We supply robot arms to builders of order-picking and packing machines, who fit them into their own cells. Their customers empty deep bins of soft, bagged goods that lie at any tilt, and set them on a conveyor beside or behind the arm. People do this now, and the shifts are hard to fill.

We need a bin picking robot arm that reaches into the bin, meets each bag squarely and turns it for the conveyor. It leaves us with a suction tool for bags of up to 1 kg. Some builders will replace this with heavier tools of their own.

Hoses and leads that hang outside between elbow and tool catch on bins, so that stretch must be clean, with room inside for the builder's lines. The amplifiers stand in a separate cabinet, which plugs in at the base. The arm works indoors, in dust and occasional splashes, for two shifts a day. Builders compare prices closely. Processes and suppliers are open.

| Item | Target or limit |
|---|---|
| Payload at the tool face | 10 kg |
| Reach, waist axis to wrist centre | 1,636 mm |
| Waist turn | at least 300° in all |
| Tool turn | at least 360° each way |
| Speed, main axes | at least 200°/s |
| Speed, wrist axes | at least 350°/s |
| Repeatability at the suction cup | ±0.5 mm |
| Inside way for lines, elbow to tool face | at least 30 mm across |
| Mass with the suction tool | at most 170 kg |
| Supply | 400 V three-phase, 1 kW mean; air by 6 mm hose |
| Protection | IP54 |
| Safety | ISO 10218-1 |
| Mounting | four M16 anchors on a 250 mm square |
| Volume | 1,500 a year |
| Works cost | at most €14,000 |

The designer's answer:

**1. Six axes, because the bags lie at any tilt**

A four-axis arm keeps its tool plumb and can't seal on a leaning bag. A gantry over the same circle needs beams of about 3.3 m (2 × 1,636). I choose a serial arm with six turning joints, J1 at the waist to J6 at the tool. The shoulder stands 75 mm ahead of the waist axis, the lower arm is 640 long, and the forearm is 900 long and 195 above the elbow: 75 + 640 + √(900² + 195²) = 1,636 mm.

Three cases size it: holding 10 kg at full stretch, starting at peak torque, and running into an end stop.

With estimated link masses, the valve box counted with the elbow, and the payload centred 100 mm ahead of the tool face, the shoulder holds (16 × 0.3 + 23 × 0.75 + 15 × 1.23 + 3 × 1.57 + 10 × 1.74) × 9.81 ≈ 615 N·m.

**2. What each axis gets**

| Axis | Motor | Ratio | Rated / peak, N·m | Top speed | Motor then turns at |
|---|---|---|---|---|---|
| J1 | 2 kW | 107.6 | 490 / 1,225 | 260°/s | 4,660 rpm |
| J2 | 2.5 kW | 100 | 645 / 1,930 | 240°/s | 4,000 rpm |
| J3 | 1 kW | 106.7 | 245 / 612 | 260°/s | 4,620 rpm |
| J4 | 300 W | 63.8 | 45 / 130 | 430°/s | 4,570 rpm |
| J5 | 300 W | 57.6 | 35 / 65 | 450°/s | 4,320 rpm |
| J6 | 300 W | 38.9 | 22 / 35 | 720°/s | 4,670 rpm |

The motors allow 5,000 rpm.

- **J1** turns about 84 kg·m² at full stretch, by the same estimated masses. Its peak torque reaches 260°/s in about 0.3 s.
- **J3** is the tight one. With the forearm level and 10 kg on it, weight alone takes about all of the rated 245 N·m, by estimate. The next reducer size needs a larger head on the lower arm, and J3's stop further out to clear it. Two shifts a day at 10 kg call for that size, though it adds weight at the shoulder, which has only 30 N·m to spare.
- **J4 and J5** hold 10 kg centred 100 mm ahead of the tool face with 10 × 9.81 × 0.175 = 17 N·m.

**3. A waist that passes the leads through its middle**

J1 uses a hollow cycloidal reducer, whose own bearings carry the turret. The leads rise through a tube of 50 mm bore and hang loose over 510 mm, which spreads ±170° as twist.

A motor on the turret would turn with it and add to the swinging mass. I hang it inside the base, 84 mm off centre, and a 26:86 spur pair drives the reducer. The price is that it comes out downward, so the machine frame needs an opening below it.

The J2 motor's peak, with the arm's weight 75 mm ahead of the waist, tilts this reducer with about 1,980 N·m. The size carries 1,764 steadily and 3,528 for a moment. A larger one doesn't fit the Ø240 neck, so the controller softens J2's ramp to keep the tilt within 1,764 N·m.

**4. Keeping the middle of forearm and wrist free**

Motors behind the elbow could drive J5 and J6 by nested tubes round the lines. That adds two long tubes with bearings and seals at both ends. I put both motors in a side bay of the forearm instead, so that leads, not shafts, pass J4.

The wrist hangs on one side, in a crossed roller bearing. A fork would be stiffer, but its second cheek makes the hand wider in the bin. The J4 tube has a 56 mm bore, and the forearm's nose, the wrist and the tool face have 50.

**5. Wrist gears that an ordinary lathe and mill can cut**

Hollow strain-wave units would be simple, but they are dear, and each arm needs three. The cost limit decides for hypoid pairs. Their pinions are cylindrical, so a lathe threads them and a mill cuts the rings to match. The ratios are 4:48, 1:24 and 2:28, each behind a spur pair; a 15:31 bevel pair ends J6.

The hypoid pairs are hardened, lapped together and set by ground shims to 0.03 mm of play. At J5 that is 0.03 ÷ 26.7 = 0.0011 rad, or 0.4 mm at the cup's lip, 372 mm out.

J5's turn also drives J6's gears. With both flat out in the adding direction, the J6 motor would need 6,080 rpm, so the controller must slow them.

**6. Castings chosen by size and shape**

- Base and turret are sand-cast iron: stiff and cheap, and their mass stays near the waist.
- Lower arm, elbow housing and forearm are sand-cast A356, cored hollow. The forearm tube is Ø122 with a 5 mm wall; even J3's end stop bends it at only 40,000 N × 88 mm ÷ 51,600 mm³ = 68 MPa, where A356 hardened to T6 yields at about 165, so stress doesn't set the wall.
- J4 drive housing and covers open two ways, so they suit gravity dies.
- Wrist base and wrist housing branch in several directions, and are investment-cast.

**7. End stops meant to bend before the castings break**

J1 to J3 each have a Ø24 pin of S355 that meets a cast lug about 20 mm from its socket. It bends at 345 × 24³ ÷ 6 ÷ 20 = 40 kN. The hardest drive push is J2's: 1,930 ÷ 0.122 = 15.8 kN. A bent pin is replaced. That the lugs and sockets outlast it isn't shown; they must be worked out for the strongest pin steel supplied. J1's pin has no buffer: at full speed ½ × 84 × 4.54² = 866 J bends it 866 ÷ 40 = 22 mm, more than its 20 mm lever, so it may slip off the lug and needs a crush block. An overrun at J2 also tilts the waist reducer with 40 × 0.122 = 4.9 kN·m, above its 3,528 N·m, so this must be checked afterwards. J2's stop also needs a crush block that yields at 22 kN: with the weight and a brake that just holds the arm, that makes 22 × 0.122 + 0.05 + 0.62 = 3.35 kN·m. The brake's full torque must still be checked, and the block's length worked out from full speed; it costs some swing. Every motor has a spring-applied brake.

**8. Leads, air and vacuum**

Power and signal sockets, battery box and air inlet share one plate at the base's rear. Motor leads follow the lower arm's inner face. Air and tool signals climb its outside in a conduit to a valve box on the elbow, where an ejector makes the vacuum. Its hose runs inside the forearm, arches across the open bend and goes through the hand to a rotary fitting, so J6 can turn without twisting it. An earth wire bonds every link that carries 400 V.

**9. Bought parts**

Motors, the three large reducers, bearings, seals, connectors and pneumatics are catalogue items. Magnetic encoders with battery-backed turn counting sit under moulded caps on the motors.

**Making**

- Sand casting, hardening to T6 for the A356, then milling: base, turret, lower arm, elbow housing, forearm.
- Turning, hobbing or milling, hardening, grinding: gears in 16MnCr5. The hypoid and bevel pairs are also lapped, which is bench work.
- Laser cutting and bending: plates, brackets and boxes.
- Moulding: encoder caps, at 9,000 a year.
- Hand deburring where a chamfer mill can't follow the large castings.

**Assembly and service**

1. Fit encoders and pinions to the motors.
2. Join turret, J1 reducer and centre gear; lower them into the base; fit the J1 motor from below.
3. Screw the J2 and J3 reducers to the lower arm; bolt this to the turret; fit the J2 motor.
4. Add the elbow housing, J3 motor and J4 drive.
5. Put the wrist motors into the forearm; build and shim the wrist, join it to the forearm, and fit both to the elbow.
6. Lay leads and hoses, fit tool and covers, fill grease and oil.

The three large reducers have grease ports, and the wrist's oil room has a drain. The forearm's side cover opens the bay of the wrist motors.

**Check against the brief**

- Payload 10 kg: missed so far for two shifts a day, and to be tested with the larger J3 reducer. J3's motor then sets the limit, at about 3.2 × 106.7 × 0.8 = 273 N·m, so its heat must be tested too. The shoulder's 615 of 645 N·m rests on estimated masses, so J2 may need a larger motor; J3 is at its rating, so its reducer's life is short at full payload and speed.
- Reach: met, 1,636 mm.
- Deep bins: not shown. The cup's lip is 372 mm from the wrist centre, so in deeper ones the forearm must follow; the buyer must give the bins' size to work this out.
- Waist turn: met, 340°. Tool turn: met, 450° each way.
- Main axes: met, 240°/s or more. Wrist axes: met, 430°/s or more singly; J5 and J6 also reach 350°/s together.
- Repeatability: to be tested; the play of J5's hypoid pair alone is 0.4 mm in all at the cup.
- Way for lines: missed so far at the bend, and to be tested in the bay. Beside the arm's own 13 mm bundle, the J4 tube leaves 43 mm, but the wrist motors' plugs narrow the bay, and at the bend the lines cross about 110 mm in the open. There they can catch on a bin, so a smooth flexible boot must enclose them; it may limit J5's swing, and whether the cup still meets leaning bags squarely must be checked.
- Mass: not settled, about 164 kg of 170 by estimate: 160 for the parts as drawn, and 4 for leads, hoses, grease and oil. That leaves 6 for the larger J3 joint, crush blocks, boot and sealed box; if they weigh more, the base must lose iron.
- Supply: 400 V and 6 mm air met; 1 kW mean to be tested.
- Bags of 1 kg: to be tested. The Ø35 cup pulls 962 mm² × 0.06 N/mm² = 58 N at 0.6 bar of vacuum.
- IP54: missed so far; the valve box is open at its front and the base below, so what lies inside must keep out splashes by itself. For this the ejector is an IP65 type. The sockets' backs and the battery splices still need a gasketed box behind the plate, with seals where the leads leave it.
- ISO 10218-1: missed so far; a run into J2's stop can overload the waist reducer, and J1's pin may not stop the arm, until the crush blocks are worked out. The rest is to be tested.
- Mounting: met, four Ø18 holes on a 250 mm square, but the frame needs the opening below the motor.
- Volume: to be tested. The processes suit 1,500 a year, but the J4 ring alone takes over an hour of milling, by estimate.
- Works cost: not costed; parts and labour must be priced against the €14,000 before release. The hypoid pairs, catalogue reducers and sand castings serve it.

Two more trade-offs: the 50 mm bore leaves no room for a standard ISO 9409 screw circle on this flange, so builders need our hole pattern or an adapter; the buyer has yet to be asked if that will do. With the suction tool fitted, the controller stops J5 at 140° each way instead of 180°.

The model that follows has none of the changes below yet, and all three steps hold up its release:

1. Size the stops of J1 to J3 with their lugs and sockets, then run the arm into them at full speed.
2. Redraw the J3 joint, and sum mass and shoulder load again.
3. Close off the base's wiring and the wrist's bend, then test with dust, water and J5's full swing.

design.py (build123d, millimetres) builds the pieces and their assembly, and ends with product, the parts list, where each made piece names the folder of its shop programs. Its other words: bodies: what moves as one, the first standing still; joins: how the copies of a body hold; joints: a tree, each at 0 in the pose drawn; couples: gears, screws, belts and cables; order: each copy with the way it comes from, and how far; show: about six seconds of the product at work; stands: false if it is held, hung or bolted down; mounted: what a wall, door or bench holds; yearly: how many are made in a year; spec: the ratings, loads, sizes and flows of such a product; drives: what moves each axis; tools: tool points with their payload; harnesses: wires and cables with their ends, holds and runs, cut to length; tolerances: datums, sizes and fits that matter, by piece. Part 1 of 4:

FILE: design.py
"""Six-axis hollow-wrist handling robot, 10 kg at 1,636 mm, with a valve box and a suction tool."""

import math
from collections import defaultdict, namedtuple
from functools import cache

from build123d import *


# ---- Axes and pose
J2_X, J2_Z = 75, 450
ARM_LENGTH = 640
ELBOW_RISE = 195
FOREARM_LENGTH = 900
FLANGE_X = 75
WAIST, LEAN, DIP = -10, -3, 41  # J1; J2 forward of plumb; forearm below level
DRAFT = 1.5
LEAD_IN, SEAL_LEAD_IN = (0.4, 45), (1.2, 30)  # depth and angle; the second opens wider than an O-ring in its groove
EDGE_BREAK = 0.3  # on the rims of machined faces
X, Y, Z = Vector(1, 0, 0), Vector(0, 1, 0), Vector(0, 0, 1)

# ---- Base
FOOT, FOOT_HIGH, ANCHORS = 283, 22, 250
NECK_R, NECK_Z, BASE_TOP, J1_GREASE_SLANT = 120, 232, 264, 25
DECK_Z, DECK_TOP = 190, 203
REAR_X, ARCH_TOP, ARCH_R = -212, 258, 104
PLATE_Z = 114
PLATE_SCREWS = [(y, z) for y in (-81, 81) for z in (-81, 0, 81)]
PLATE_SIZE, PLATE_WINDOW = (-90, 90, -94, 94, 12), (-72, 72, -83, 83, 12)
POST_Z, BASE_CLAMP, BASE_EARTH = 70, (-72, 24), (-72, -30)
BAY_TOP = 170
BAY_SCREWS = [(-82, -139), (82, -139)]

STOP_D, STOP_SOCKET, STOP_FREE, STOP_LEVER, STOP_BOSS, BUFFER_BORE, BUFFER_D, BUFFER_LONG = 24, 40, 31, 20, 46, 23, 34, 20
J1_STOP_R, J2_STOP_R, J3_STOP_R = 148, 122, 88

# ---- Turret
TURRET_R, TURRET_Z, TURRET_TOP = 117, 285, 322
SHOULDER_R, SHOULDER_Y, WALL_Y = 104, -92, -32
J2_MOTOR_Y, J2_WEB_Y, J2_SEAT_Y, J2_FLOOR_Y = -2, -20, -34, -40
TURRET_ROWS = [(300, -100, -108, 92), (340, -94, -101, 98), (380, -92, -93, 106), (420, -93, -90, 114), (460, -84, -89, 122), (495, -52, -88, 128), (520, -12, -87, 142)]  # z, rear, flank, front
J2_STOPS = (-126.5, 142.5)
TURRET_CLAMP_Y, TURRET_CLAMP, TURRET_PAD_Y, TURRET_HOLDER, TURRET_EARTH = -13, (-20, 480), -28, (-76, 418), (-66, 464)
SIDE_PAD_Y, SIDE_PAD = -118, [(-18, 334), (42, 334)]

# ---- Lower arm: z, back, front, inner face, crest, back and front of the crest, depth of the ledge, roundness
ARM_ROWS = [(0, -85, 85, -125, -212, -28, 24, 8, 46), (50, -99, 68, -126, -218, -46, 4, 14, 38), (100, -116, 35, -128, -221, -58, -24, 24, 24),
            (150, -129, 14, -128, -222, -68, -42, 30, 17), (210, -138, 2, -128, -222, -77, -54, 32, 15), (280, -141, -4, -128, -222, -82, -59, 32, 15),
            (350, -138, -3, -128, -221, -81, -55, 32, 15), (425, -130, 3, -128, -217, -76, -40, 30, 15), (500, -116, 18, -128, -209, -66, -15, 26, 16),
            (555, -103, 40, -122, -202, -53, 10, 20, 22), (600, -88, 61, -115, -196, -40, 24, 13, 32), (640, -73, 72, -113, -189, -28, 26, 7, 40)]
ARM_PARTING, ARM_WALL = -143, 7
HUB_R, HUB_Y, HUB_BACK, HEAD_R, HEAD_Y = 102, -94, -116, 67, -108
CASE_SEAT = 17
CAP_D, CAP_Y = 54, -193
ARM_HOLES, ARM_PAD_Y = [(-56, 170), (-66, 336), (-46, 502)], -126
ARM_CLAMPS, ARM_CLAMP_Y, CLAMP_PITCH = [(-108, 182, -8), (-95, 502, 10)], -203, 62  # x, z, lean
ARM_EARS = [(-117, 100, -16), (-117, 502, 12)]  # x, z, lean of the flats left where two clamping ears are milled off
DUCT_X, DUCT_Z = -68, (250, 420)
ARM_EARTH, ARM_REST = (DUCT_X + 20, 292), (-24, 218)
DUCT_SCREWS = [(DUCT_X + side * 41, z) for side in (-1, 1) for z in DUCT_Z]
J2_BUFFER_ANGLE = -19.5

# ---- Elbow
LUG_R, LUG_TOP, LUG_OUT, LUG_IN = 69, 70, -65, -31
J3_MOTOR_Y, J3_WEB_Y, J3_SEAT_Y = -28, -45, -60
EYEBOLT_AT, EYEBOLT_Y, SHIPPING_SCREW = (142, 76), -76, (63, 56)
EYEBOLT_DEEP = 15  # for the 13 long shank of a DIN 580 M8 eyebolt
STANDOFFS, STANDOFF_Z = [(2, -47), (50, -47)], 68
BRACKET_SCREWS, ELBOW_EARTH = [(166, 14), (196, 40)], (84, -38)
DRUM_R, DRUM_REAR, DRUM_FRONT, DRUM_PAD = 98, 104, 234, 107
J4_SLANT, J4_PINION_X, J4_FACE = 40, 169, 120
J3_BUFFER_ANGLE, J3_BUFFER_Y, J3_STOPS = 20, -80, (218, 287)
J3_STOP_Y = J3_BUFFER_Y - STOP_LEVER

# ---- Forearm: x, far side, cover side, half height, roundness on the cover side
TUBE_R, TUBE_WALL, FOREARM_REAR, TUBE_X, NOSE_X, SEAM_X = 61, 5, 244, 257, 704, 778
SEAT_Y = -110
BAY_ROWS = [(446, 56, -58, 57, 52), (455, 62, -82, 63, 36), (463, 64, -106, 65, 12), (480, 64, -114, 65, 6), (520, 64, -114, 65, 6), (660, 64, -114, 65, 6),
            (695, 63, -114, 65, 6), (736, 57, -114, 58, 6), (760, 53, -114, 54, 7), (784, 52, -114, 52, 8)]
COVER_X, COVER_CROWN, GASKET = (468, 755), 14, 0.8
COVER_ROWS = [(0, 0, 0, 0), (5, 4, 5, 1), (10, 16, 28, 5), (COVER_CROWN, 34, 62, 20)]  # height; how far the rear, the front and the edges draw in
COVER_SCREWS = [(x, side * z) for x, z in ((481, 60), (610, 60), (736, 53)) for side in (-1, 1)]
COVER_BOSS = 18  # inside the cover, round each screw's seat

# ---- Wrist, from its centre
WRIST_REAR, WRIST_HALF, WRIST_IN, WRIST_OUT, WRIST_NOSE = SEAM_X - FOREARM_LENGTH, 51, -58, -101, 64
LID_X = -70
BARREL_R, BARREL_REAR, BARREL_FRONT, BARREL_SIDE = 52, 2, 56, -50
PASSAGE = 50

# ---- Valve box and tool
BOX_X, BOX_Y, BOX_Z = (-82, 84), (-88, 62), (100, 237)
TOOL_NECK, TOOL_TUBE, TOOL_STEM, TOOL_TIP = 130, 260, 350, 372

# ---- Fits and threads
FIT, MILLED_FIT, PRESS = 0.03, 0.2, 0.09  # play of a pilot in a bored seat, and in a milled one; oversize of a pressed tube
CUP_PRESS, RING_PRESS, RUBBER_PRESS, BOND_GAP = 0.06, 0.02, 0.25, 0.02  # bearing cup in aluminium; inner ring on steel; rubber rim; play for retainer
NEEDLE_PRESS, NEEDLE_BAND = 0.03, [-0.007, 0.006]  # together R6, the seat of a DIN 618 drawn cup in light alloy
NEEDLE_LEAD_IN = (0.3, 59)  # the cone of a drill's point, which reaches down the deep bore
LIP_NOSE = (3, 1)  # length and fall of a shaft's lead-in for a lip seal, at the slope of DIN 3760
DOWEL_POSITION = 0.02  # diameter of the zone in which a dowel hole's axis lies
SHIM, NIP, CLAMP_GAP, PILOT_GAP = 1, 0.02, 0.2, 0.5  # a shim, ground to fit; what it stands proud of a bearing seat; air under a retainer, and between two pilots in one bearing
PITCH = {2.5: 0.45, 3: 0.5, 4: 0.7, 5: 0.8, 6: 1, 8: 1.25, 10: 1.5, 12: 1.75, 16: 2}
HEAD = {2.5: (4.5, 2), 3: (5.5, 2.5), 4: (7, 3), 5: (8.5, 4), 6: (10, 5), 8: (13, 6), 10: (16, 8)}  # ISO 4762: head, key
THIN_NUT, WASHER = {8: (13, 4), 12: (18, 6)}, {6: (6.4, 12, 1.6), 8: (8.4, 16, 1.6), 12: (13, 24, 4)}  # ISO 4035: flats, height; washers: bore, outside, thickness
CLEAR = {2.5: 2.9, 3: 3.4, 4: 4.5, 5: 5.5, 6: 6.6, 8: 9, 10: 11}

# ---- Servo motors with brake, and their encoders
Motor = namedtuple("Motor", "name square flange stator length pilot pcd screw shaft reach key cap plug torque peak grams")
LARGE = Motor("2 kW", 100, 12, 118, 155, 95, 115, 8, 19, 28, 6, 76, 19, 6.4, 19, (3900, 1500, 1200))
LONG = LARGE._replace(name="2.5 kW", stator=141, length=178, torque=8, peak=24, grams=(4700, 1800, 1200))
MEDIUM = Motor("1 kW", 90, 10, 95, 127, 80, 100, 6, 14, 28, 5, 76, 19, 3.2, 9.5, (2400, 900, 700))
SMALL = Motor("300 W", 54, 6, 56, 78, 36, 62, 4, 8, 25, 0, 53, 13, 0.95, 2.9, (620, 200, 230))
PILOT_HIGH, SHAFT_SHOULDER = 5, 7
CAP_HIGH, BOARD_GAP, BOARD_THICK, BOARD_SIZE = 20, 5.5, 1.6, (32, 38)
BOARD_SCREWS = [(-12, 9), (12, -9)]
MAGNET_HIGH, MAGNET_SUNK, SHAFT_PROUD = 4, 1, 0.5  # the magnet, its recess, and the shaft's end beyond the brake

# ---- Cycloidal reducers
Reducer = namedtuple("Reducer", "flange thick body long output face case_pcd case_screw out_pcd out_count out_screw dowel_pcd hub seat ratio motor")
J2_REDUCER = Reducer(189, 15, 160, 50, 140, J2_SEAT_Y - HUB_Y, 174, 8, 76, 12, 10, 110, 32, 85, 101, LONG)  # RV-80N size
J3_REDUCER = Reducer(133, 12, 113, 38, 94, J3_SEAT_Y - HEAD_Y, 123, 5, 64, 9, 8, 76, 26, 73, 323 / 3, MEDIUM)  # RV-25N size
J1_BODY, J1_FLANGE, J1_OUTPUT, J1_FACE, J1_RATIO = 182, 222, 151, 290, 32.54  # RV-50C size
J1_TUBE, J4_TUBE, J6_TUBE = 56, 62, 54

# ---- Gears
Spur = namedtuple("Spur", "module pinion wheel")
J1_SPUR, J4_SPUR, J5_SPUR, J6_SPUR = Spur(1.5, 26, 86), Spur(1, 19, 101), Spur(0.8, 20, 48), Spur(0.8, 29, 39)
BACKLASH, TOOTH_PLAY, BEVEL_PLAY = 0.04, 0.03, 0.015  # spur, hypoid and bevel teeth; the last two are lapped in pairs after hardening, and set by a shim behind each ring
# The hypoid pinions are cylindrical, so that a lathe cuts them and the rings are milled to their envelope
Hypoid = namedtuple("Hypoid", "starts teeth offset hand tip inner outer thread")
J4_HYPOID = Hypoid(4, 48, 27, -1, 11, 56, 68, (43, 69))
J5_HYPOID = Hypoid(1, 24, 21, 1, 9, 34, 43, (20, 40))
J6_HYPOID = Hypoid(2, 28, 21, 1, 9, 34, 43, (20, 40))
TOOTH_PITCH, TOOTH_DEEP, TOOTH_LAND, TOOTH_FLANK, TOOTH_CLEAR, NECK_LONG, NECK_FILLET = 7, 3, 2.1, 22.5, 0.3, 11, 2.5
BEVEL_MODULE, BEVEL_PINION, BEVEL_RING, BEVEL_FACE = 2.5, 15, 31, 7
J1_MOTOR_Y = -J1_SPUR.module * (J1_SPUR.pinion + J1_SPUR.wheel) / 2
CENTRE_GEAR_Z = (214, 226)
Keyed = namedtuple("Keyed", "name seat key long deep nut")  # a shaft's end with a DIN 6885 key
WHEEL_SEAT, CROSS_SEAT = Keyed("Key", 10, 3, 14, 1.8, 8), Keyed("Cross shaft key", 20, 6, 20, 3.5, 12)

# ---- Bearings and lip seals: bore, outside, width
CENTRE_BEARING, J4_BEARING, TAPER_BEARING = (70, 90, 10), (80, 165, 22), (25, 47, 15)
WRIST_BEARING, CROSS_BEARING, PINION_BEARING, NEEDLE_BEARING = (70, 86, 8), (30, 47, 9), (12, 32, 10), (18, 24, 16)
J1_SEAL, J4_FRONT_SEAL, J4_REAR_SEAL, WRIST_SEAL, J6_SEAL = (J1_TUBE, 68, 7), (110, 125, 8), (J4_TUBE, 75, 8), (74, 82, 4), (J6_TUBE, 61, 4)
SLEEVE_WALL = 0.5  # steel sleeves carry the lips that would otherwise run on aluminium
TAPER_AT, J4_CASE_THICK, J4_CASE_HIGH, J4_CHAMBER = (121, 140), 10, 46, 162
J5_BEARING_Y, TRUNNION_Y, CROSS_BEARING_Y, J6_BEARING_X = -59, -64, -45.5, 47
NEEDLE_SEAT, NEEDLE_DEEP, SNOUT, MOTOR_Z, MOTOR_PLATE = 52, 22, 164, 27.5, 8
PINION_SEAT = SNOUT - 2 * PINION_BEARING[2]
NOSE_SCREWS, MOTOR_PLATE_SCREWS, NOSE_DOWELS = ([(y, -z), (y, z)] for y, z in ((-102.5, 43), (-21, 41), (12, 38)))
DOWEL_SLEEVE = (6.3, 8, 14)
NOSE_DIAMOND, TOOL_DIAMOND = (5, 18, 9.5), (4, 10, 5)  # diameter, length, pressed shank; each is captive between two blind holes
SPRING_PIN_LONG, SPRING_PIN_SLOT, SPRING_PIN_WALL = 20, 1, {8: 1.5, 10: 2}  # ISO 8752
FRONT_SCREWS = [(y, side * z) for y, z in ((28, 28), (-6, 41)) for side in (-1, 1)]
SNOUT_SCREWS = [(-98, 0), (-64, -33), (-64, 33)]
LID_SCREWS = [(x, z) for x in (-58, 42) for z in (-39, 39)]
MOTOR_PAD_Y, MOTOR_PAD_HALF = -12, 48
FOREARM_POST_Y, FOREARM_CLAMP, FOREARM_EARTH = 32, (520, 16), (610, 0)


# ---- Drawing aids
def tan(degrees):
    return math.tan(math.radians(degrees))


def polar(r, degrees, centre=(0, 0)):
    return centre[0] + r * math.cos(math.radians(degrees)), centre[1] + r * math.sin(math.radians(degrees))


def circle_of(count, d, first=0, centre=(0, 0)):
    return [polar(d / 2, first + 360 * k / count, centre) for k in range(count)]


def level(z, x=0, y=0, way=1):
    """A level plane that looks up (or down, with y reversed)."""
    return Plane((x, y, z), X, Z * way)


def side(y, x=0, z=0, way=-1):
    """A plane with x and z as its axes that looks to -y (or to +y, with z reversed)."""
    return Plane((x, y, z), X, Y * way)


def across(x, y=0, z=0, way=1):
    """A plane with y and z as its axes that looks to +x (or to -x, with z reversed)."""
    return Plane((x, y, z), Y, X * way)


def flipped(points):
    """The same places, seen from the other side of their plane."""
    return [(p[0], -p[1], *p[2:]) for p in points]


def outline(points):
    """A face through corners (x, y) or (x, y, radius)."""
    edges, ends = [], []
    if sum(p[0] * q[1] - q[0] * p[1] for p, q in zip(points, [*points[1:], points[0]])) < 0:
        points = points[::-1]
    for k, p in enumerate(points):
        here = Vector(p[:2])
        a, b = ((Vector(points[j % len(points)][:2]) - here).normalized() for j in (k - 1, k + 1))
        r, half = p[2] if len(p) > 2 else 0, math.radians(a.get_angle(b)) / 2
        ends.append((here + a * (r / math.tan(half)), here + b * (r / math.tan(half))))
        if r:
            edges.append(Edge.make_three_point_arc(ends[-1][0], here + (a + b).normalized() * (r / math.sin(half) - r), ends[-1][1]))
    edges += [Edge.make_line(p[1], q[0]) for p, q in zip(ends, ends[1:] + ends[:1]) if (p[1] - q[0]).length > 1e-6]
    return Face(Wire(edges))


def oblong(x0, x1, y0, y1, r=0):
    return [(x0, y0, r), (x1, y0, r), (x1, y1, r), (x0, y1, r)]


def octagon(flats, r=0):
    return [(*p, r) for p in circle_of(8, flats / math.cos(math.pi / 8), 22.5)]


def hexagon(flats):
    return circle_of(6, flats / math.cos(math.pi / 6))


def prism(points, high, plane=Plane.XY, draft=0, edge=0):
    """An outline drawn out along the plane's normal, with draft and a rounded far edge."""
    face = outline(points)
    solid = Solid.extrude_taper(face, Z * high, draft) if draft else Solid.extrude(face, Z * high)
    if edge:
        solid = solid.fillet(edge, solid.edges().group_by(Axis.Z)[-1])
    return solid.moved(plane.location)


def turned(profile, plane=Plane.XY):
    """A profile of (radius, z) corners, revolved about the plane's normal."""
    return Solid.revolve(outline(profile).moved(Plane.XZ.location), 360, Axis.Z).moved(plane.location)


def rod(d, z0, z1, plane=Plane.XY, at=(0, 0)):
    return Solid.make_cylinder(d / 2, z1 - z0, Plane((*at, z0))).moved(plane.location)


def boss(d, deep, plane, at=(0, 0), draft=3):
    """A cast boss whose top, d across, lies in the plane."""
    return Solid.make_cone(d / 2 + deep * tan(draft), d / 2, deep, Plane((*at, -deep))).moved(plane.location)


def block(x0, x1, y0, y1, z0, z1):
    return Solid.make_box(x1 - x0, y1 - y0, z1 - z0, Plane((x0, y0, z0)))


def sleeve(bore, d, z0, z1, c=0.3, nose=None):
    """The profile of a ring with broken edges; a nose tapers its upper end."""
    a, b, (long, fall) = bore / 2, d / 2, nose or (c, c)
    return [(a + c, z0), (b - c, z0), (b, z0 + c), (b, z1 - long), (b - fall, z1), (a + c, z1), (a, z1 - c), (a, z0 + c)]


def evened(rows, count):
    """Rows at even steps, on curves that pass through the given ones without overshoot."""
    steps = [math.hypot(b[0] - a[0], max(abs(v - u) for u, v in zip(a[1:], b[1:]))) for a, b in zip(rows, rows[1:])]
    rates = [[(v - u) / h for u, v in zip(a, b)] for a, b, h in zip(rows, rows[1:], steps)]
    slopes = [rates[0], *([2 * p * q / (p + q) if p * q > 0 else 0 for p, q in zip(a, b)] for a, b in zip(rates, rates[1:])), rates[-1]]
    out = []
    for i in range(count):
        s, k = i * sum(steps) / (count - 1), 0
        while k < len(steps) - 1 and s > steps[k]:
            s, k = s - steps[k], k + 1
        t, h = s / steps[k], steps[k]
        out.append([(1 + 2 * t) * (1 - t) ** 2 * a + t * (1 - t) ** 2 * h * p + t * t * (3 - 2 * t) * b + t * t * (t - 1) * h * q
                    for a, b, p, q in zip(rows[k], rows[k + 1], slopes[k], slopes[k + 1])])
    return out


def flowing(sections, place, count):
    """A smooth solid through sections (station, corners). A corner (u, v, reach) is rounded that far along both its sides."""
    wires = []
    for station, *flat in evened([[s, *(v for corner in corners for v in corner)] for s, corners in sections], count):
        points, reach = [Vector(place(station, u, v)) for u, v in zip(flat[::3], flat[1::3])], flat[2::3]

        def towards(k, j):
            k, j = k % len(points), j % len(points)
            way = points[j] - points[k]
            return points[k] + way * (reach[k] / ((reach[k] + reach[j]) ** 16 + (0.97 * way.length) ** 16) ** (1 / 16) * 0.97)

        edges = []
        for k, p in enumerate(points):
            a, b = towards(k, k - 1), towards(k, k + 1)
            edges += [Edge.make_bezier(a, a + (p - a) * 0.55, b + (p - b) * 0.55, b)] if reach[k] else []
            edges.append(Edge.make_line(b, towards(k + 1, k)))
        wires.append(Wire(edges))
    return Solid.make_loft(wires)


# ---- Machined features; each goes from its plane into the metal
Bore = namedtuple("Bore", "name plane d deep cored fit", defaults=(0, LEAD_IN))  # fit: the lead-in of a seat, or False
Spigot = namedtuple("Spigot", "name plane d deep rough")
Pocket = namedtuple("Pocket", "name plane points deep")
Holes = namedtuple("Holes", "name plane points d deep kind through", defaults=("drill", False))  # kind: drill, seat, ream or tap


def shifted(plane, at):
    return Plane(plane.from_local_coords((*at, 0)), plane.x_dir, plane.z_dir)


def tapped(name, plane, points, d, deep, through=False):
    return Holes(name, plane, points, d, deep, "tap", through)


def drilled(name, plane, points, d, deep):
    return Holes(name, plane, points, d, deep, "drill", True)


def cutters(f):
    if isinstance(f, Bore):
        if not f.fit:
            return [rod(f.d, -f.deep, 0, f.plane)]
        r, (c, angle) = f.d / 2, f.fit
        return [turned([(0, -f.deep), (r, -f.deep), (r, -c), (r + c * tan(angle), 0), (0, 0)], f.plane)]
    if isinstance(f, Spigot):
        r, c = f.d / 2, LEAD_IN[0]
        return [turned([(r, -f.deep), (f.rough / 2, -f.deep), (f.rough / 2, 0), (r - c, 0), (r, -c)], f.plane)]
    if isinstance(f, Pocket):
        return [prism(f.points, f.deep, f.plane.offset(-f.deep))]
    profile = [(0, 0), (0, -f.deep), (f.d / 2, -f.deep), (f.d / 2, 0)]
    if f.kind == "tap" and not f.through:
        r, z = (f.d - PITCH[f.d]) / 2, -f.deep - 3 * PITCH[f.d]
        profile[1:2] = [(0, z), (r, z), (r, -f.deep)]
    return [turned(profile, shifted(f.plane, at)) for at in f.points]


def machine(features):
    add(Compound([solid for f in features for solid in cutters(f)]), mode=Mode.SUBTRACT)


# ---- Sheet metal: a panel with square flanges, bent at a radius of one thickness
Panel = namedtuple("Panel", "points holes taps windows flanges", defaults=((), (), (), ()))  # points: corners, or a diameter; a flange (a, b, panel) starts left of the line from a to b; with -1 it folds down
Sheet = namedtuple("Sheet", "thick panel")


def sized(points, d):
    return [(*p, d) for p in points]


def panel_face(panel):
    cuts = [Face(Wire.make_circle(d / 2, Plane((x, y, 0)))) for x, y, d in panel.holes] + [outline(w) for w in panel.windows]
    blank = outline(panel.points) if isinstance(panel.points, list) else Face(Wire.make_circle(panel.points / 2))
    return blank.cut(*cuts).faces()[0] if cuts else blank


def folded(thick, panel, at=Location()):
    """Each panel with its place, and the bend that leads to it."""
    yield panel, at, None
    for a, b, flange, *down in panel.flanges:
        way, axis = (-1, -thick) if down else (1, 2 * thick)
        edge = at * Plane((*a, 0), Vector(b) - Vector(a), Z).location
        bend = Solid.revolve(outline(oblong(0, flange.points[1][0], 0, thick)).moved(Plane.XZ.location), 90, Axis((0, 0, axis), X * way)).moved(edge)
        for k, (child, place, more) in enumerate(folded(thick, flange, edge * Location((0, abs(axis), axis), (90 * way, 0, 0)))):
            yield child, place, more if k else bend


def make_sheet(sheet):
    with BuildPart() as part:
        for panel, at, bend in folded(*sheet):
            if bend:
                add(bend)
            extrude(panel_face(panel).moved(at), sheet.thick, dir=Plane(at).z_dir)
            for x, y, d in panel.taps:
                add(rod(d, 0, sheet.thick, Plane(at), (x, y)), mode=Mode.SUBTRACT)
    return part.part


def make_turned(profile, features=()):
    with BuildPart() as part:
        with BuildSketch(Plane.XZ):
            add(outline(profile))
        revolve(axis=Axis.Z)
        if features:
            machine(features)
    return part.part


# ---- Teeth
def half_tooth(module, teeth, r, play=BACKLASH):
    """Half the angle that a 20 degree involute tooth takes up at radius r."""
    pitch = module * teeth / 2
    involute = lambda a: math.tan(a) - a
    return math.degrees((math.pi * module / 2 - play) / (2 * pitch) + involute(math.radians(20)) - involute(math.acos(min(pitch * math.cos(math.radians(20)) / r, 1))))


def tip_r(module, teeth):
    return module * (teeth + 2) / 2


def spur_gaps(module, teeth, z0, z1):
    """What the hob takes away; a tooth stands on +x."""
    root, top = module * (teeth - 2.5) / 2, tip_r(module, teeth) + module / 4
    start = max(root, module * teeth / 2 * math.cos(math.radians(20)))
    flank = [Vector(polar(r, half_tooth(module, teeth, r) - 180 / teeth)) for r in (start, (2 * start + top) / 3, top)]
    foot, mirrored = flank[0].normalized() * root, lambda p: Vector(p.X, -p.Y)
    edges = [Edge.make_three_point_arc(*flank), Edge.make_three_point_arc(*map(mirrored, flank)), Edge.make_line(flank[2], mirrored(flank[2])), Edge.make_line(foot, mirrored(foot))]
    if start > root:
        edges += [Edge.make_line(foot, flank[0]), Edge.make_line(mirrored(foot), mirrored(flank[0]))]
    return patterned(Solid.extrude(Face(Wire(edges)), Z * (z1 - z0)).moved(Location((0, 0, z0), (0, 0, 180 / teeth))), teeth)


def patterned(solid, count):
    return Compound([solid.moved(Rot(0, 0, 360 * k / count)) for k in range(count)])


def keyway(bore, key, z0, z1):
    """DIN 6885 keyway in a hub, toward +x."""
    return block(0, keyway_top(bore, key), -key / 2, key / 2, z0, z1)


def keyway_top(bore, key):
    return bore / 2 + {3: 1.4, 5: 2.3, 6: 2.8}[key]


def hypoid_grooves(gear):
    """The thread grooves of a hypoid pinion, as far as its neck; a crest would cross +x at z = 0."""
    lead, root, top = gear.starts * TOOTH_PITCH, gear.tip - TOOTH_DEEP, gear.tip + 0.4
    half = lambda r: (TOOTH_PITCH - TOOTH_LAND) / 2 - (gear.tip - r) * tan(TOOTH_FLANK)
    section = outline([(root, -half(root)), (top, -half(top)), (top, half(top)), (root, half(root))]).moved(Plane.XZ.location)
    length = Solid.sweep(section, Edge.make_helix(lead, TOOTH_PITCH, gear.tip, lefthand=gear.hand < 0), is_frenet=True)
    steps = range(gear.thread[1] + 4 - TOOTH_PITCH, gear.thread[0] - 3 - TOOTH_PITCH, -TOOTH_PITCH)
    return [length.moved(Location((0, 0, z), (0, 0, gear.hand * 360 * (z - (k + 0.5) * TOOTH_PITCH) / lead))) for k in range(gear.starts) for z in steps]


def hypoid_gap(gear):
    """One tooth gap of a hypoid ring: the room that the pinion's thread sweeps as both turn. The teeth's tips lie in z = 0."""
    tip, rise, travel = gear.tip + TOOTH_CLEAR, gear.starts * TOOTH_PITCH / math.tau, gear.teeth * TOOTH_PITCH / math.tau

    def flank(radius, high, way):
        angles = []
        for k in range(-40, 41):
            aside = math.sqrt(tip ** 2 - (tip - high) ** 2) * k / 40
            y = gear.offset + aside
            x = math.sqrt(radius ** 2 - y ** 2)
            half = (TOOTH_LAND + TOOTH_PLAY) / 2 + (gear.tip - math.hypot(aside, tip - high)) * tan(TOOTH_FLANK)
            angles.append(way * (math.atan2(y, x) + (x - rise * math.atan2(aside, tip - high) + way * half) / travel))
        return Vector(*polar(radius, math.degrees(gear.hand * way * max(angles))), high - TOOTH_DEEP)

    radii = [gear.inner - 0.5 + (gear.outer - gear.inner + 1) * k / 4 for k in range(5)]
    wires = []
    for high in (0, 0.1, 0.3, 0.6, 1.1, 1.9, TOOTH_DEEP + 0.2):
        left, right = [flank(r, high, -1) for r in radii], [flank(r, high, 1) for r in radii[::-1]]
        wires.append(Wire([Edge.make_spline(left, parameters=list(range(5))), Edge.make_line(left[-1], right[0]), Edge.make_spline(right, parameters=list(range(5))), Edge.make_line(right[-1], left[0])]))
    return Solid.make_loft(wires, ruled=True)


BEVEL_CONE = BEVEL_MODULE * math.hypot(BEVEL_PINION, BEVEL_RING) / 2


def bevel_point(teeth, high, inward=0):
    """Radius and z of a point so high over the pitch cone and so far in from the heel; the apex is the origin."""
    r = BEVEL_MODULE * teeth / 2
    z, size = math.sqrt(BEVEL_CONE ** 2 - r * r), 1 - inward / BEVEL_CONE
    return (r + high * z / BEVEL_CONE) * size, (high * r / BEVEL_CONE - z) * size


def bevel_flank(teeth, high, inward=0):
    """A point of the flank on the +y side of the gap on +x, so many modules over the pitch cone; it has the involute of the back cone."""
    back = BEVEL_CONE * teeth / (BEVEL_PINION + BEVEL_RING - teeth)
    count, r = 2 * back / BEVEL_MODULE, back + BEVEL_MODULE * high
    u, v = polar(r, 180 / count - half_tooth(BEVEL_MODULE, count, r, BEVEL_PLAY))
    x, z = bevel_point(teeth, u - back, inward)
    return Vector(x, v * (1 - inward / BEVEL_CONE), z)


def bevel_gap(teeth):
    """One gap between stub teeth, on +x."""
    wires = []
    for inward in (-3.2, BEVEL_FACE + 2.6):
        left = [bevel_flank(teeth, high, inward) for high in (-1, -0.5, 0, 0.5, 1)]
        right = [Vector(p.X, -p.Y, p.Z) for p in left[::-1]]
        wires.append(Wire([Edge.make_spline(left), Edge.make_line(left[-1], right[0]), Edge.make_spline(right), Edge.make_line(right[-1], left[0])]))
    return Solid.make_loft(wires, ruled=True)


# ---- Outer shapes of the castings; stock is what the foundry leaves on machined faces
def arch(x, r, top, foot=0):
    lean = (top - foot) * tan(DRAFT)
    return outline([(-r - lean, foot), (r + lean, foot), (r, top, r - 4), (-r, top, r - 4)]).moved(across(x).location)


@cache
def base_skin(stock=0):
    with BuildPart() as part:
        add(turned([(0, -stock), (136, -stock), (127, NECK_Z - 6, 6), (NECK_R + 1, NECK_Z, 3), (NECK_R, BASE_TOP + stock), (0, BASE_TOP + stock)]))
        # Cable tunnel with its collar
        loft([arch(x, r, top, -stock) for x, r, top in ((REAR_X, ARCH_R, ARCH_TOP), (-168, ARCH_R, ARCH_TOP), (-152, 95, 248), (-60, 95, 248))], ruled=True)
        # Bulge over the J1 motor, and the shoulders that run out to the front anchors
        add(prism(oblong(-77, 77, -157, -40, 24), 222 + stock, level(-stock), draft=3, edge=11))
        for turn, wider in ((-45, 20), (45, 0)):
            rib = Plane((0, 0, 0), Vector(polar(1, turn)), Z)
            loft([outline(oblong(60, x, -half - wider, half, 10)).moved(rib.offset(z).location) for z, x, half in ((-stock, 154, 38), (162, 148, 33), (224, 118, 28))], ruled=True)
        add([boss(20, BAY_TOP + 2 * stock, level(BAY_TOP + stock), at, DRAFT) for at in BAY_SCREWS])
        add(prism(oblong(-92, 92, -149, -60, 8), BAY_TOP - 4 + stock, level(-stock), draft=DRAFT))
        add(prism(oblong(-FOOT / 2, FOOT / 2, -FOOT / 2, FOOT / 2, 16), FOOT_HIGH + stock, level(-stock), draft=DRAFT, edge=3))
        add(prism(oblong(-J1_STOP_R - 26, -105, -12.5, 12.5, 6), BASE_TOP + stock - 242, level(242), draft=DRAFT))  # lug of the J1 stop
    return part.part


def turret_wall_section(z, rear, flank, front):
    corners = [(front, WALL_Y, 6), (rear, WALL_Y, 6), (rear + 3, (flank + WALL_Y) / 2, 22), (rear + 62, flank, 70), (front - 36, flank, 50), (front - 3, (flank + WALL_Y) / 2, 20)]
    return outline(corners).moved(level(z).location)


@cache
def turret_skin(stock=0):
    with BuildPart() as part:
        add(turned([(0, TURRET_Z - stock), (TURRET_R, TURRET_Z - stock), (TURRET_R, TURRET_TOP - 8, 8), (70, TURRET_TOP), (0, TURRET_TOP + 2)]))
        loft([turret_wall_section(*row) for row in TURRET_ROWS])
        add(turned([(0, -J2_MOTOR_Y - stock), (69, -J2_MOTOR_Y - stock), (70, -J2_WEB_Y, 2), (88, -J2_WEB_Y, 3), (92, -WALL_Y - 1), (SHOULDER_R + 1.5, -WALL_Y - 1, 8),
                    (SHOULDER_R, -SHOULDER_Y, 1.5), (0, -SHOULDER_Y)], side(0, J2_X, J2_Z)))
        for angle in J2_STOPS:
            stop = Plane((J2_X, WALL_Y - 4, J2_Z), Vector(math.sin(math.radians(angle)), 0, math.cos(math.radians(angle))), -Y)
            add(prism(oblong(92, J2_STOP_R + 14, -17, 17, 5), WALL_Y - 4 - ARM_PAD_Y - STOP_LEVER, stop, draft=DRAFT, edge=2))
            heel = math.copysign(9, -angle)  # on the side that isn't struck; the casting rests on it for machining
            add(prism(oblong(108, J2_STOP_R + 9, heel - 4.5, heel + 4.5, 3), 16, stop.offset(WALL_Y - 20 - SIDE_PAD_Y), draft=DRAFT, edge=1))
        add(prism([(70, 314), (146, 336), (126, 366), (70, 352)], 50, side(WALL_Y - 5), draft=DRAFT))  # buttress of the front stop
        add(prism(oblong(-105, -70, 412, 456, 5), 40, side(WALL_Y - 3), draft=DRAFT, edge=3))  # equipment pad
        add(prism([(-134, 296, 5), (-86, 296, 5), (-86, 320, 5), (-116, 346, 5), (-134, 346, 5)], 30, side(WALL_Y - 3), draft=DRAFT, edge=3))  # transport lug
        add([boss(14, 34 + stock, side(SIDE_PAD_Y - stock), at) for at in SIDE_PAD])
        add(prism(oblong(84, J1_STOP_R + 28, -28, 28, 27), STOP_SOCKET + stock, level(TURRET_Z - stock), edge=4))
        add(prism([(-80, 338, 9), (-4, 338, 7), (-42, 404, 30), (-42, 452, 7), (-60, 452, 7), (-60, 404, 10), (-80, 390, 10)], 28, side(WALL_Y + 2), draft=3, edge=3), mode=Mode.SUBTRACT)
        add(boss(16, 30 + stock, side(TURRET_CLAMP_Y + stock, *TURRET_CLAMP, 1)))
        add([boss(d, 8 + stock, side(TURRET_PAD_Y + stock, *at, 1)) for d, at in ((22, TURRET_HOLDER), (14, TURRET_EARTH))])
    return part.part


def arm_section(row, wall=0, size=1, draft=DRAFT + 0.5):
    _, back, front, inner, crest, crest_back, crest_front, ledge, soft = row
    back, front, inner, crest = back + wall, front - wall, inner - wall, crest + wall
    lean, fall = tan(draft), (soft - 15) / 4
    corners = [(back, ARM_PARTING, 0), (back + 45 * lean + fall / 3, crest + ledge + 3 + fall, soft), (crest_back - 20 + wall / 2, crest + ledge, 5), (crest_back + wall / 2, crest, soft / 4),
               (crest_front, crest, soft / 4), (front - 55 * lean - fall / 3, crest + 20, soft + 4), (front, ARM_PARTING, 0), (front - 16 * lean, inner, 9), (back + 16 * lean, inner, 9)]
    middle = (back + front) / 2
    return [(middle + (x - middle) * size, ARM_PARTING + (y - ARM_PARTING) * size ** 0.8, reach * size) for x, y, reach in corners]


@cache
def arm_body(wall=0):
    """The bowed arm with a dome at each end; with a wall, the room inside it."""
    def dome(row, way):
        r = row[2] - wall
        return [(row[0] + way * r * math.sqrt(1 - f * f), arm_section(row, wall, f, DRAFT + 1 / f)) for f in (0.12, 0.25, 0.4, 0.55, 0.7, 0.82, 0.92, 0.98)]

    sections = [*dome(ARM_ROWS[0], -1), *((row[0], arm_section(row, wall)) for row in ARM_ROWS), *dome(ARM_ROWS[-1], 1)[::-1]]
    return flowing(sections, lambda z, x, y: (x, y, z), 56)


def clamp_plane(x, z, lean):
    return Plane((x, ARM_CLAMP_Y, z), Vector(math.cos(math.radians(lean)), 0, -math.sin(math.radians(lean))), -Y)


J2_BUFFER = polar(J2_STOP_R, 90 - J2_BUFFER_ANGLE)
CLAMP_SCREWS = [(0, -CLAMP_PITCH / 2), (0, CLAMP_PITCH / 2)]
EAR_CUTS = [Pocket(f"ear {k}", clamp_plane(*ear).offset(ARM_CLAMP_Y - ARM_PARTING + 0.5), oblong(-24, 0, -20, 20, 10.5), 10) for k, ear in enumerate(ARM_EARS, 1)]


@cache
def arm_skin(stock=0):
    with BuildPart() as part:
        add(arm_body())
        add(turned([(0, -HUB_Y - stock), (HUB_R - 0.4, -HUB_Y - stock), (HUB_R + 0.3, -HUB_BACK, 3), (84, 130), (70, -ARM_PARTING - 1), (0, -ARM_PARTING - 1)], side(0)))
        add(boss(2 * HEAD_R, HEAD_Y - ARM_PARTING + stock - 1, side(HEAD_Y + stock, 0, ARM_LENGTH, 1), draft=DRAFT))
        add(boss(CAP_D + 12, 18 + stock, side(CAP_Y - stock, 0, ARM_LENGTH), draft=12))
        for clamp in ARM_CLAMPS:
            add([boss(17 - 2 * stock * tan(6), 32 + stock, clamp_plane(*clamp).offset(stock), at, 6) for at in CLAMP_SCREWS])
        pads = side(ARM_PAD_Y + stock, way=1)
        add([boss(CAP_D + 12, 7 + stock, pads, at, 8) for at in flipped(ARM_HOLES)])
        add(boss(16, 7 + stock, pads, *flipped([ARM_EARTH]), 8))
        add([prism(oblong(DUCT_X - 49, DUCT_X + 49, -z - 9, -z + 9, 8), 7 + stock, side(ARM_PAD_Y - 7, way=1), draft=3) for z in DUCT_Z])
        add(boss(STOP_BOSS, 7, side(ARM_PAD_Y, *J2_BUFFER, 1), draft=8))
        # J3 stop: an arc of wall below the head
        first, middle, last = J3_STOPS[0], sum(J3_STOPS) / 2, J3_STOPS[1]
        arc = [(*polar(r, a, (0, ARM_LENGTH)), c) for r, a, c in ((78, first, 4), (99, first, 4), (120, middle, 90), (99, last, 4), (78, last, 4), (95, middle, 66))]
        add(prism(flipped(arc), J3_STOP_Y + 132, side(-132, way=1), draft=2))
        add([prism(oblong(-17, 14, -8, 8, 7.5), 9, Plane(f.plane.origin, f.plane.x_dir, Y), draft=2) for f in EAR_CUTS])
        if not stock:
            machine(EAR_CUTS)
        add(boss(18, J3_STOP_Y + 132, side(J3_STOP_Y, *ARM_REST, 1)))  # rest for machining
        add(prism(oblong(60, 98, -11, 11, 5), 29, Plane((0, ARM_PARTING + 1, 0), Vector(0.6, 0, 0.8), Y), draft=3))  # zero mark lug
    return part.part


J3_BUFFER = polar(J3_STOP_R, J3_BUFFER_ANGLE)
J4_OUT = Vector(0, *polar(1, -J4_SLANT))
J4_UP = Vector(0, *polar(1, 90 - J4_SLANT))


def j4_drive_plane(out):
    """Square to the J4 pinion, so far out along it from the forearm's axis; its y points down the slant."""
    return Plane(Vector(J4_PINION_X, 0, ELBOW_RISE) + J4_UP * J4_HYPOID.offset + J4_OUT * out, X, J4_OUT)


def j4_case_outline(more=0):
    return [(-61 - more, -65 - more, 50), (62 + more, -65 - more, 50), (62 + more, 50 + more, 24), (18 + more, 97 + more, 14), (-61 - more, 97 + more, 14)]


@cache
def elbow_skin(stock=0):
    rear, front = DRUM_REAR - stock, DRUM_FRONT + stock
    with BuildPart() as part:
        add(turned([(0, rear), (DRUM_R, rear), (DRUM_R, 200, 60), (89, DRUM_FRONT - 2), (89, front), (0, front)], across(0, 0, ELBOW_RISE)))
        loft([outline(oblong(DRUM_REAR + 1, x, -half, half, 6)).moved(level(ELBOW_RISE + z).location) for z, x, half in ((76, 222, 50), (DRUM_PAD, 168, 32))])
        lug = [(-LUG_R, LUG_TOP, LUG_R - 1), (-LUG_R, -LUG_R, LUG_R - 1), (72, -LUG_R, 40), (212, 26, 60), (228, 150, 6), (111, 150, 6), (111, LUG_TOP, 8)]
        add(prism(lug, LUG_IN - LUG_OUT, side(LUG_IN), draft=DRAFT, edge=4))
        add(prism([(106, 160, 10), (106, 52, 22), (190, 52, 40), (226, 110, 30), (226, 160, 10)], 39, side(LUG_IN - 2), draft=DRAFT, edge=7))
        add(prism(flipped([(106, 150), (106, 62, 10), (190, 62, 14), (226, 110, 14), (226, 150)]), 80, side(LUG_IN - 3, way=1), draft=DRAFT))
        add(prism(j4_case_outline(3), 100 + stock, j4_drive_plane(J4_FACE - 100), draft=DRAFT))
        add(prism(oblong(-90, 90, -90, 130), 60, j4_drive_plane(J4_FACE + stock)), mode=Mode.SUBTRACT)
        pads = side(J3_MOTOR_Y + stock, way=1)
        add([boss(122, 5 + stock, pads), *(boss(16, 5 + stock, pads, at) for at in flipped(BRACKET_SCREWS))])
        add([boss(STOP_BOSS, LUG_OUT - J3_BUFFER_Y + 4 + stock, side(J3_BUFFER_Y - stock), J3_BUFFER), boss(22, 8, side(EYEBOLT_Y), EYEBOLT_AT, 15)])
    return part.part


def bay_section(row, wall=0):
    _, far, near, half, soft = row
    far, near, half = far - wall, near + wall, half - wall
    upper = [(far - 1, half, half + 4), (near + 2, half, soft)]
    return [(far, 0, 0), *upper, (near, 0, 0), *flipped(upper[::-1])]


@cache
def forearm_skin(stock=0):
    with BuildPart() as part:
        add(flowing([(row[0], bay_section(row)) for row in BAY_ROWS], lambda x, y, z: (x, y, z), 48))
        add(block(400, SEAM_X + stock, SEAT_Y - stock, 90, -90, 90), mode=Mode.INTERSECT)
        add(turned([(0, FOREARM_REAR - 6 - stock), (TUBE_R - 3, FOREARM_REAR - 6 - stock), (TUBE_R - 3, TUBE_X + 1), (TUBE_R, TUBE_X + 12, 20), (TUBE_R, 475), (0, 475)], across(0)))
    return part.part


def cover_outline(rear=0, front=0, edge=0, r=9):
    x0, x1 = COVER_X[0] + rear, COVER_X[1] - front
    lower = [(x0, edge - 64.5, r), (min(698, x1 - 30), edge - 64.5, 60), (x1, edge - 54.5 - front / 9, r)]
    return lower + flipped(lower[::-1])


@cache
def cover_skin():
    with BuildPart() as part:
        loft([outline(cover_outline(*row)).moved(level(z).location) for z, *row in evened(COVER_ROWS, 9)])
    return part.part


def wrist_outline(x0, less=0, r=4):
    half = WRIST_HALF - less
    lower = [(x0, -half, r), (50 - less / 2, -half, 8), (WRIST_NOSE - less, -18, 30)]
    return lower + flipped(lower[::-1])


WRIST_SNOUT = [(-106, -40.5, 20), (-57, -40.5, 7), (-57, 40.5, 7), (-106, 40.5, 20)]


@cache
def wrist_base_skin(stock=0):
    with BuildPart() as part:
        add(prism(wrist_outline(WRIST_REAR + 2, r=0), WRIST_IN - WRIST_OUT + 2 * stock, side(WRIST_IN + stock)))
        add(prism([(SEAT_Y, -WRIST_HALF, 6), (-80, -WRIST_HALF), (-80, WRIST_HALF), (SEAT_Y, WRIST_HALF, 6)], LID_X - WRIST_REAR - 1 + 2 * stock, across(WRIST_REAR - stock)))
        add(prism([(-90, -WRIST_HALF), (WRIST_HALF, -WRIST_HALF, 50), (WRIST_HALF, WRIST_HALF, 50), (-90, WRIST_HALF)], 14 + stock, across(WRIST_REAR - stock)))
        add(prism([(WRIST_REAR + 10, -30), (WRIST_REAR + 10, -60), (WRIST_REAR + 50, -60)], 2 * WRIST_HALF, level(-WRIST_HALF)))
        add(block(WRIST_REAR + 40, WRIST_REAR + 50 + stock, WRIST_IN - 2, WRIST_IN + 2, -WRIST_HALF, WRIST_HALF))
        add(prism(WRIST_SNOUT, SNOUT + WRIST_REAR + stock, across(WRIST_REAR, way=-1)))
    return part.part


# ---- Base and turret
J1_CASE_SCREWS = [p for p in circle_of(12, 204, 15) if p[1] > -90]
J1_OUTPUT_SCREWS = circle_of(12, 128, 15)


def grease_port(plane, deep):
    """Each reducer has its inlet on the motor's side and its outlet on the other, so that fresh grease passes through it."""
    return [tapped("grease port", plane, [(0, 0)], 8, 11), drilled("grease way", plane, [(0, 0)], 6, deep)]


EARTHS = {"base": level(POST_Z, *BASE_EARTH, -1), "turret": side(TURRET_PAD_Y, *TURRET_EARTH, 1), "lower arm": side(ARM_PAD_Y, *ARM_EARTH, 1),
          "elbow": level(STANDOFF_Z, *ELBOW_EARTH), "forearm": side(FOREARM_POST_Y, *FOREARM_EARTH)}


def earth_tap(link):
    """Each link is bonded by a stud on a bare, machined seat."""
    return tapped("earth stud", EARTHS[link], [(0, 0)], 4, 8)


def motor_screws(motor, centre=(0, 0)):
    return circle_of(4, motor.pcd, 45, centre)


@cache
def base_room(stock=0):
    with BuildPart() as room:
        add(turned([(0, -10), (127, -10), (119, 150), (113, DECK_Z + 3, 3), (0, DECK_Z + 3)]))
        add(prism(oblong(-68.5, 68.5, -148.5, -40, 16), DECK_Z + 13, level(-10), draft=3))
        loft([arch(x, r, top, -10) for x, r, top in ((REAR_X + 14, 94, 248), (-172, 94, 248), (-156, 86, 239), (-128, 86, 239), (-113, 86, 196), (-102, 86, 186), (-50, 86, 186))], ruled=True)
        add(prism(oblong(*PLATE_WINDOW), 40, across(REAR_X - 20, 0, PLATE_Z)))
        add(prism([(-42, -10), (42, -10), (38, 160, 14), (-38, 160, 14)], 50, side(-130)))
        add(prism(oblong(-51, 51, -51, 51, 14), 5 + stock, level(DECK_Z + 5, 0, J1_MOTOR_Y, -1), draft=3), mode=Mode.SUBTRACT)
        add([boss(16, DECK_Z + 9 - POST_Z + stock, level(POST_Z - stock, *at, -1), draft=DRAFT) for at in (BASE_CLAMP, BASE_EARTH)], mode=Mode.SUBTRACT)
    return room.part


def base_chamber():
    r = J1_BODY / 2 - 3
    with BuildPart() as room:
        add(turned([(0, DECK_TOP + 10), (52, DECK_TOP + 10, 2), (53, DECK_TOP, 3), (r - 2, DECK_TOP, 5), (r, BASE_TOP + 10), (0, BASE_TOP + 10)]))
        add([boss(18, 10, level(DECK_TOP + 9), at) for at in motor_screws(LARGE, (0, J1_MOTOR_Y))[:2]], mode=Mode.SUBTRACT)
    return room.part


ANCHOR_HOLES = circle_of(4, ANCHORS * math.sqrt(2), 45)
J1_GREASE = Plane((0, -NECK_R - 1.5, NECK_Z + 9.5), X, Vector(0, *polar(1, 180 - J1_GREASE_SLANT)))
LOCATING_HOLES = [(x, y) for x in (-101, 101) for y in (-131, 131)]
BASE_CUTS = [
    Holes("anchor seats", level(FOOT_HIGH), ANCHOR_HOLES, 34, 2, "seat"),
    Bore("reducer seat", level(BASE_TOP), J1_BODY, 34, J1_BODY - 10, SEAL_LEAD_IN),
    Bore("centre gear bearing seat", level(DECK_TOP + 10), CENTRE_BEARING[1], 10),
    Bore("seal seat", level(DECK_TOP), J1_SEAL[1], 8),
    Bore("relief for the inner ring", level(DECK_TOP), 83, 1, 0, False),
    Bore("cable way", level(DECK_TOP - 8), J1_TUBE + 2, 6, 0, False),
    tapped("bay cover screws", level(BAY_TOP), BAY_SCREWS, 5, 10),
    Bore("motor pilot", level(DECK_Z, 0, J1_MOTOR_Y, -1), LARGE.pilot, PILOT_HIGH + 0.5, 0, SEAL_LEAD_IN),
    Bore("room for the pinion", level(DECK_Z + 5, 0, J1_MOTOR_Y, -1), 46, 36, 0, False),
    tapped("motor screws", level(DECK_Z, 0, J1_MOTOR_Y, -1), motor_screws(LARGE), 8, 15),
    Holes("screw seats", level(DECK_Z, way=-1), flipped(J1_CASE_SCREWS), 15, 4, "seat"),
    tapped("harness clamp", level(POST_Z, *BASE_CLAMP, -1), [(0, 0)], 5, 10),
    earth_tap("base"),
]
BASE_HOLES = [
    drilled("reducer screws", level(BASE_TOP + 3), J1_CASE_SCREWS, CLEAR[8], 75),
    drilled("M16 anchors", level(FOOT_HIGH), ANCHOR_HOLES, 18, FOOT_HIGH + 3),
    drilled("locating holes", level(FOOT_HIGH), LOCATING_HOLES, 8, FOOT_HIGH + 3),
    tapped("connector plate screws", across(REAR_X, 0, PLATE_Z, -1), PLATE_SCREWS, 5, 14, True),
    *grease_port(J1_GREASE, 32),
]


def make_base():
    with BuildPart() as part:
        add(base_skin())
        add([base_room(), base_chamber()], mode=Mode.SUBTRACT)
        machine(BASE_CUTS + BASE_HOLES)
    return part.part


def turret_shroud():
    """The room in which the J2 reducer's case and the arm's flange turn."""
    floor, rim = 3 - J2_FLOOR_Y, -SHOULDER_Y
    return turned([(0, floor), (83, floor), (84, 66), (96, 66), (97, rim), (HUB_R + 3, rim), (HUB_R + 4, 130), (0, 130)], side(0, J2_X, J2_Z))


def case_screws(reducer):
    return circle_of(16, reducer.case_pcd, 11.25)


def output_screws(reducer):
    return circle_of(reducer.out_count, reducer.out_pcd)


def output_dowels(reducer):
    return circle_of(3, reducer.dowel_pcd, 60)


def output_joint(g, plane, web):
    """The holes in the web that a reducer's output is screwed and dowelled to."""
    return [drilled("output screws", plane, output_screws(g), CLEAR[g.out_screw], web), Holes("output dowels", plane, output_dowels(g), g.out_screw, 10, "ream")]

TURRET_CUTS = [
    Bore("J1 output seat", level(TURRET_Z, way=-1), J1_OUTPUT, J1_FACE - TURRET_Z, 0, SEAL_LEAD_IN),
    Bore("grease room", level(J1_FACE, way=-1), 104, 2, 0, False),
    Bore("guard tube seat", level(J1_FACE + 2, way=-1), J1_TUBE, 34),
    tapped("J1 output screws", level(J1_FACE, way=-1), J1_OUTPUT_SCREWS, 8, 17),
    Holes("J1 stop pin", level(TURRET_Z, way=-1), [(J1_STOP_R, 0)], STOP_D, STOP_SOCKET, "ream", True),
    Bore("J2 floor", side(J2_FLOOR_Y - 3, J2_X, J2_Z), 163, 3, 0, False),
    Bore("J2 output seat", side(J2_FLOOR_Y, J2_X, J2_Z), J2_REDUCER.output, J2_SEAT_Y - J2_FLOOR_Y, 0, SEAL_LEAD_IN),
    *output_joint(J2_REDUCER, side(J2_SEAT_Y, J2_X, J2_Z), J2_WEB_Y - J2_SEAT_Y),
    Bore("way for the input gear", side(J2_SEAT_Y, J2_X, J2_Z), 40, J2_WEB_Y - J2_SEAT_Y + 1, 0, False),
    Bore("motor pilot", side(J2_MOTOR_Y, J2_X, J2_Z, 1), LONG.pilot, J2_MOTOR_Y - J2_WEB_Y, 0, SEAL_LEAD_IN),
    tapped("motor screws", side(J2_MOTOR_Y, J2_X, J2_Z, 1), motor_screws(LONG), 8, 15),
    tapped("conduit bracket screws", side(SIDE_PAD_Y), SIDE_PAD, 6, 12),
    tapped("harness clamp", side(TURRET_CLAMP_Y, *TURRET_CLAMP, 1), [(0, 0)], 5, 10),
    tapped("conduit holder", side(TURRET_PAD_Y, *TURRET_HOLDER, 1), [(0, 0)], 4, 10),
    earth_tap("turret"),
]
J1_OUTLET, J2_GREASE = level(TURRET_TOP + 1.5, 0, 44), level(J2_Z + 70.5, J2_X, -12)
LASHING_HOLES = [(-124, 308), (-124, 334), polar(J2_STOP_R, 90 - J2_STOPS[1], (J2_X, J2_Z))]
TURRET_HOLES = [drilled("lashing and tooling holes", side(WALL_Y, way=1), flipped(LASHING_HOLES[:2]), 9, 34),
                drilled("tooling hole", side(ARM_PAD_Y + STOP_LEVER), LASHING_HOLES[2:], 6.6, 72), *grease_port(J1_OUTLET, 32), *grease_port(J2_GREASE, 25)]


def make_turret():
    with BuildPart() as part:
        add(turret_skin())
        add(turret_shroud(), mode=Mode.SUBTRACT)
        machine(TURRET_CUTS + TURRET_HOLES)
    return part.part


# ---- Lower arm
@cache
def arm_room():
    with BuildPart() as room:
        add(arm_body(ARM_WALL))
        floors = [rod(2 * HEAD_R + 12, 0, 134, side(0, 0, ARM_LENGTH)), rod(STOP_BOSS, 0, 240, side(0), J2_BUFFER)]
        pads = [rod(16, 0, 141, side(0), ARM_EARTH), *(block(DUCT_X - 47, DUCT_X + 47, -141, 0, z - 8, z + 8) for z in DUCT_Z)]
        add(Compound(floors + pads), mode=Mode.SUBTRACT)
    return room.part


DUCT_CLAMPS = [(DUCT_X + 12, z) for z in DUCT_Z]
ARM_CUTS = [
    Bore("J2 reducer seat", side(HUB_Y, way=1), J2_REDUCER.body, CASE_SEAT, 0, SEAL_LEAD_IN),
    Bore("J3 reducer seat", side(HEAD_Y, 0, ARM_LENGTH, 1), J3_REDUCER.body, CASE_SEAT, J3_REDUCER.body - 8, SEAL_LEAD_IN),
    tapped("J2 reducer screws", side(HUB_Y, way=1), case_screws(J2_REDUCER), J2_REDUCER.case_screw, 17),
    tapped("J3 reducer screws", side(HEAD_Y, 0, ARM_LENGTH, 1), case_screws(J3_REDUCER), 5, 15),
    *(Bore("core hole's rim", side(ARM_PAD_Y + 2, x, z, 1), CAP_D + 18, 2, CAP_D - 8, False) for x, z in ARM_HOLES),
    *(Bore("core hole", side(ARM_PAD_Y, x, z, 1), CAP_D, 13, CAP_D - 6) for x, z in ARM_HOLES),
    tapped("cable cover screws", side(ARM_PAD_Y, way=1), flipped(DUCT_SCREWS + DUCT_CLAMPS), 5, 10),
    Bore("J2 stop pin", side(ARM_PAD_Y, *J2_BUFFER, 1), STOP_D, STOP_SOCKET),
    earth_tap("lower arm"),
    Bore("cap's rim", side(CAP_Y - 4, 0, ARM_LENGTH), CAP_D + 16, 4, CAP_D - 8, False),
    Bore("cap seat", side(CAP_Y, 0, ARM_LENGTH), CAP_D, 22, CAP_D - 6),
    tapped("tooling hole", side(HEAD_Y - CASE_SEAT, 0, ARM_LENGTH, 1), [(0, 0)], 8, 9, True),
    *(tapped("conduit plate screws", clamp_plane(*clamp), CLAMP_SCREWS, 6, 12) for clamp in ARM_CLAMPS),
]
J2_OUTLET = across(-HUB_R - 0.5, HUB_Y - 13, 0, -1)
J3_OUTLET = across(-73.5, HEAD_Y - 14, ARM_LENGTH, -1)
ARM_PORTS = [*grease_port(J2_OUTLET, 24), *grease_port(J3_OUTLET, 19)]


def make_lower_arm():
    with BuildPart() as part:
        add(arm_skin())
        add(arm_room(), mode=Mode.SUBTRACT)
        machine(ARM_CUTS + ARM_PORTS)
    return part.part


# ---- Elbow
J4_MOTOR_AT = (-20, math.sqrt((J4_SPUR.module * (J4_SPUR.pinion + J4_SPUR.wheel) / 2) ** 2 - 20 ** 2))
J4_CASE_SCREWS, J4_CASE_DOWELS = [(-42, -45), (43, -45), (53, 36), (-54, 29), (20, 80), (-53, 89)], [(38, 58), (-54, 58)]
J4_CAP_SCREWS = circle_of(3, 56, 30)
J4_OUTER_SCREWS, J4_INNER_SCREWS, J4_COVER_SCREWS = circle_of(10, 148, 18), circle_of(10, 97), circle_of(8, 178, 22.5)  # the first two are those of an RU124 bearing


def elbow_room():
    """The ring gear's chamber, and the oil sump below it and round the pinion."""
    r = J4_CHAMBER / 2 - 3
    with BuildPart() as room:
        add(turned([(0, DRUM_REAR - 30), (r, DRUM_REAR - 30), (r, 199, 6), (66, 201), (66, DRUM_FRONT + 30), (0, DRUM_FRONT + 30)], across(0, 0, ELBOW_RISE)))
        add(prism([(-58, 170), (-58, 72, 26), (19, 72, 14), (115, 186, 12), (82, 214, 8), (40, 214)], 66, across(128), draft=1, edge=5))
    return room.part


def lug_pocket():
    return prism([(70, -56, 7), (148, -2, 12), (152, 44, 8), (112, 48, 8), (108, 2, 22), (70, 2, 7)], 24, side(LUG_IN + 1), draft=3, edge=4)
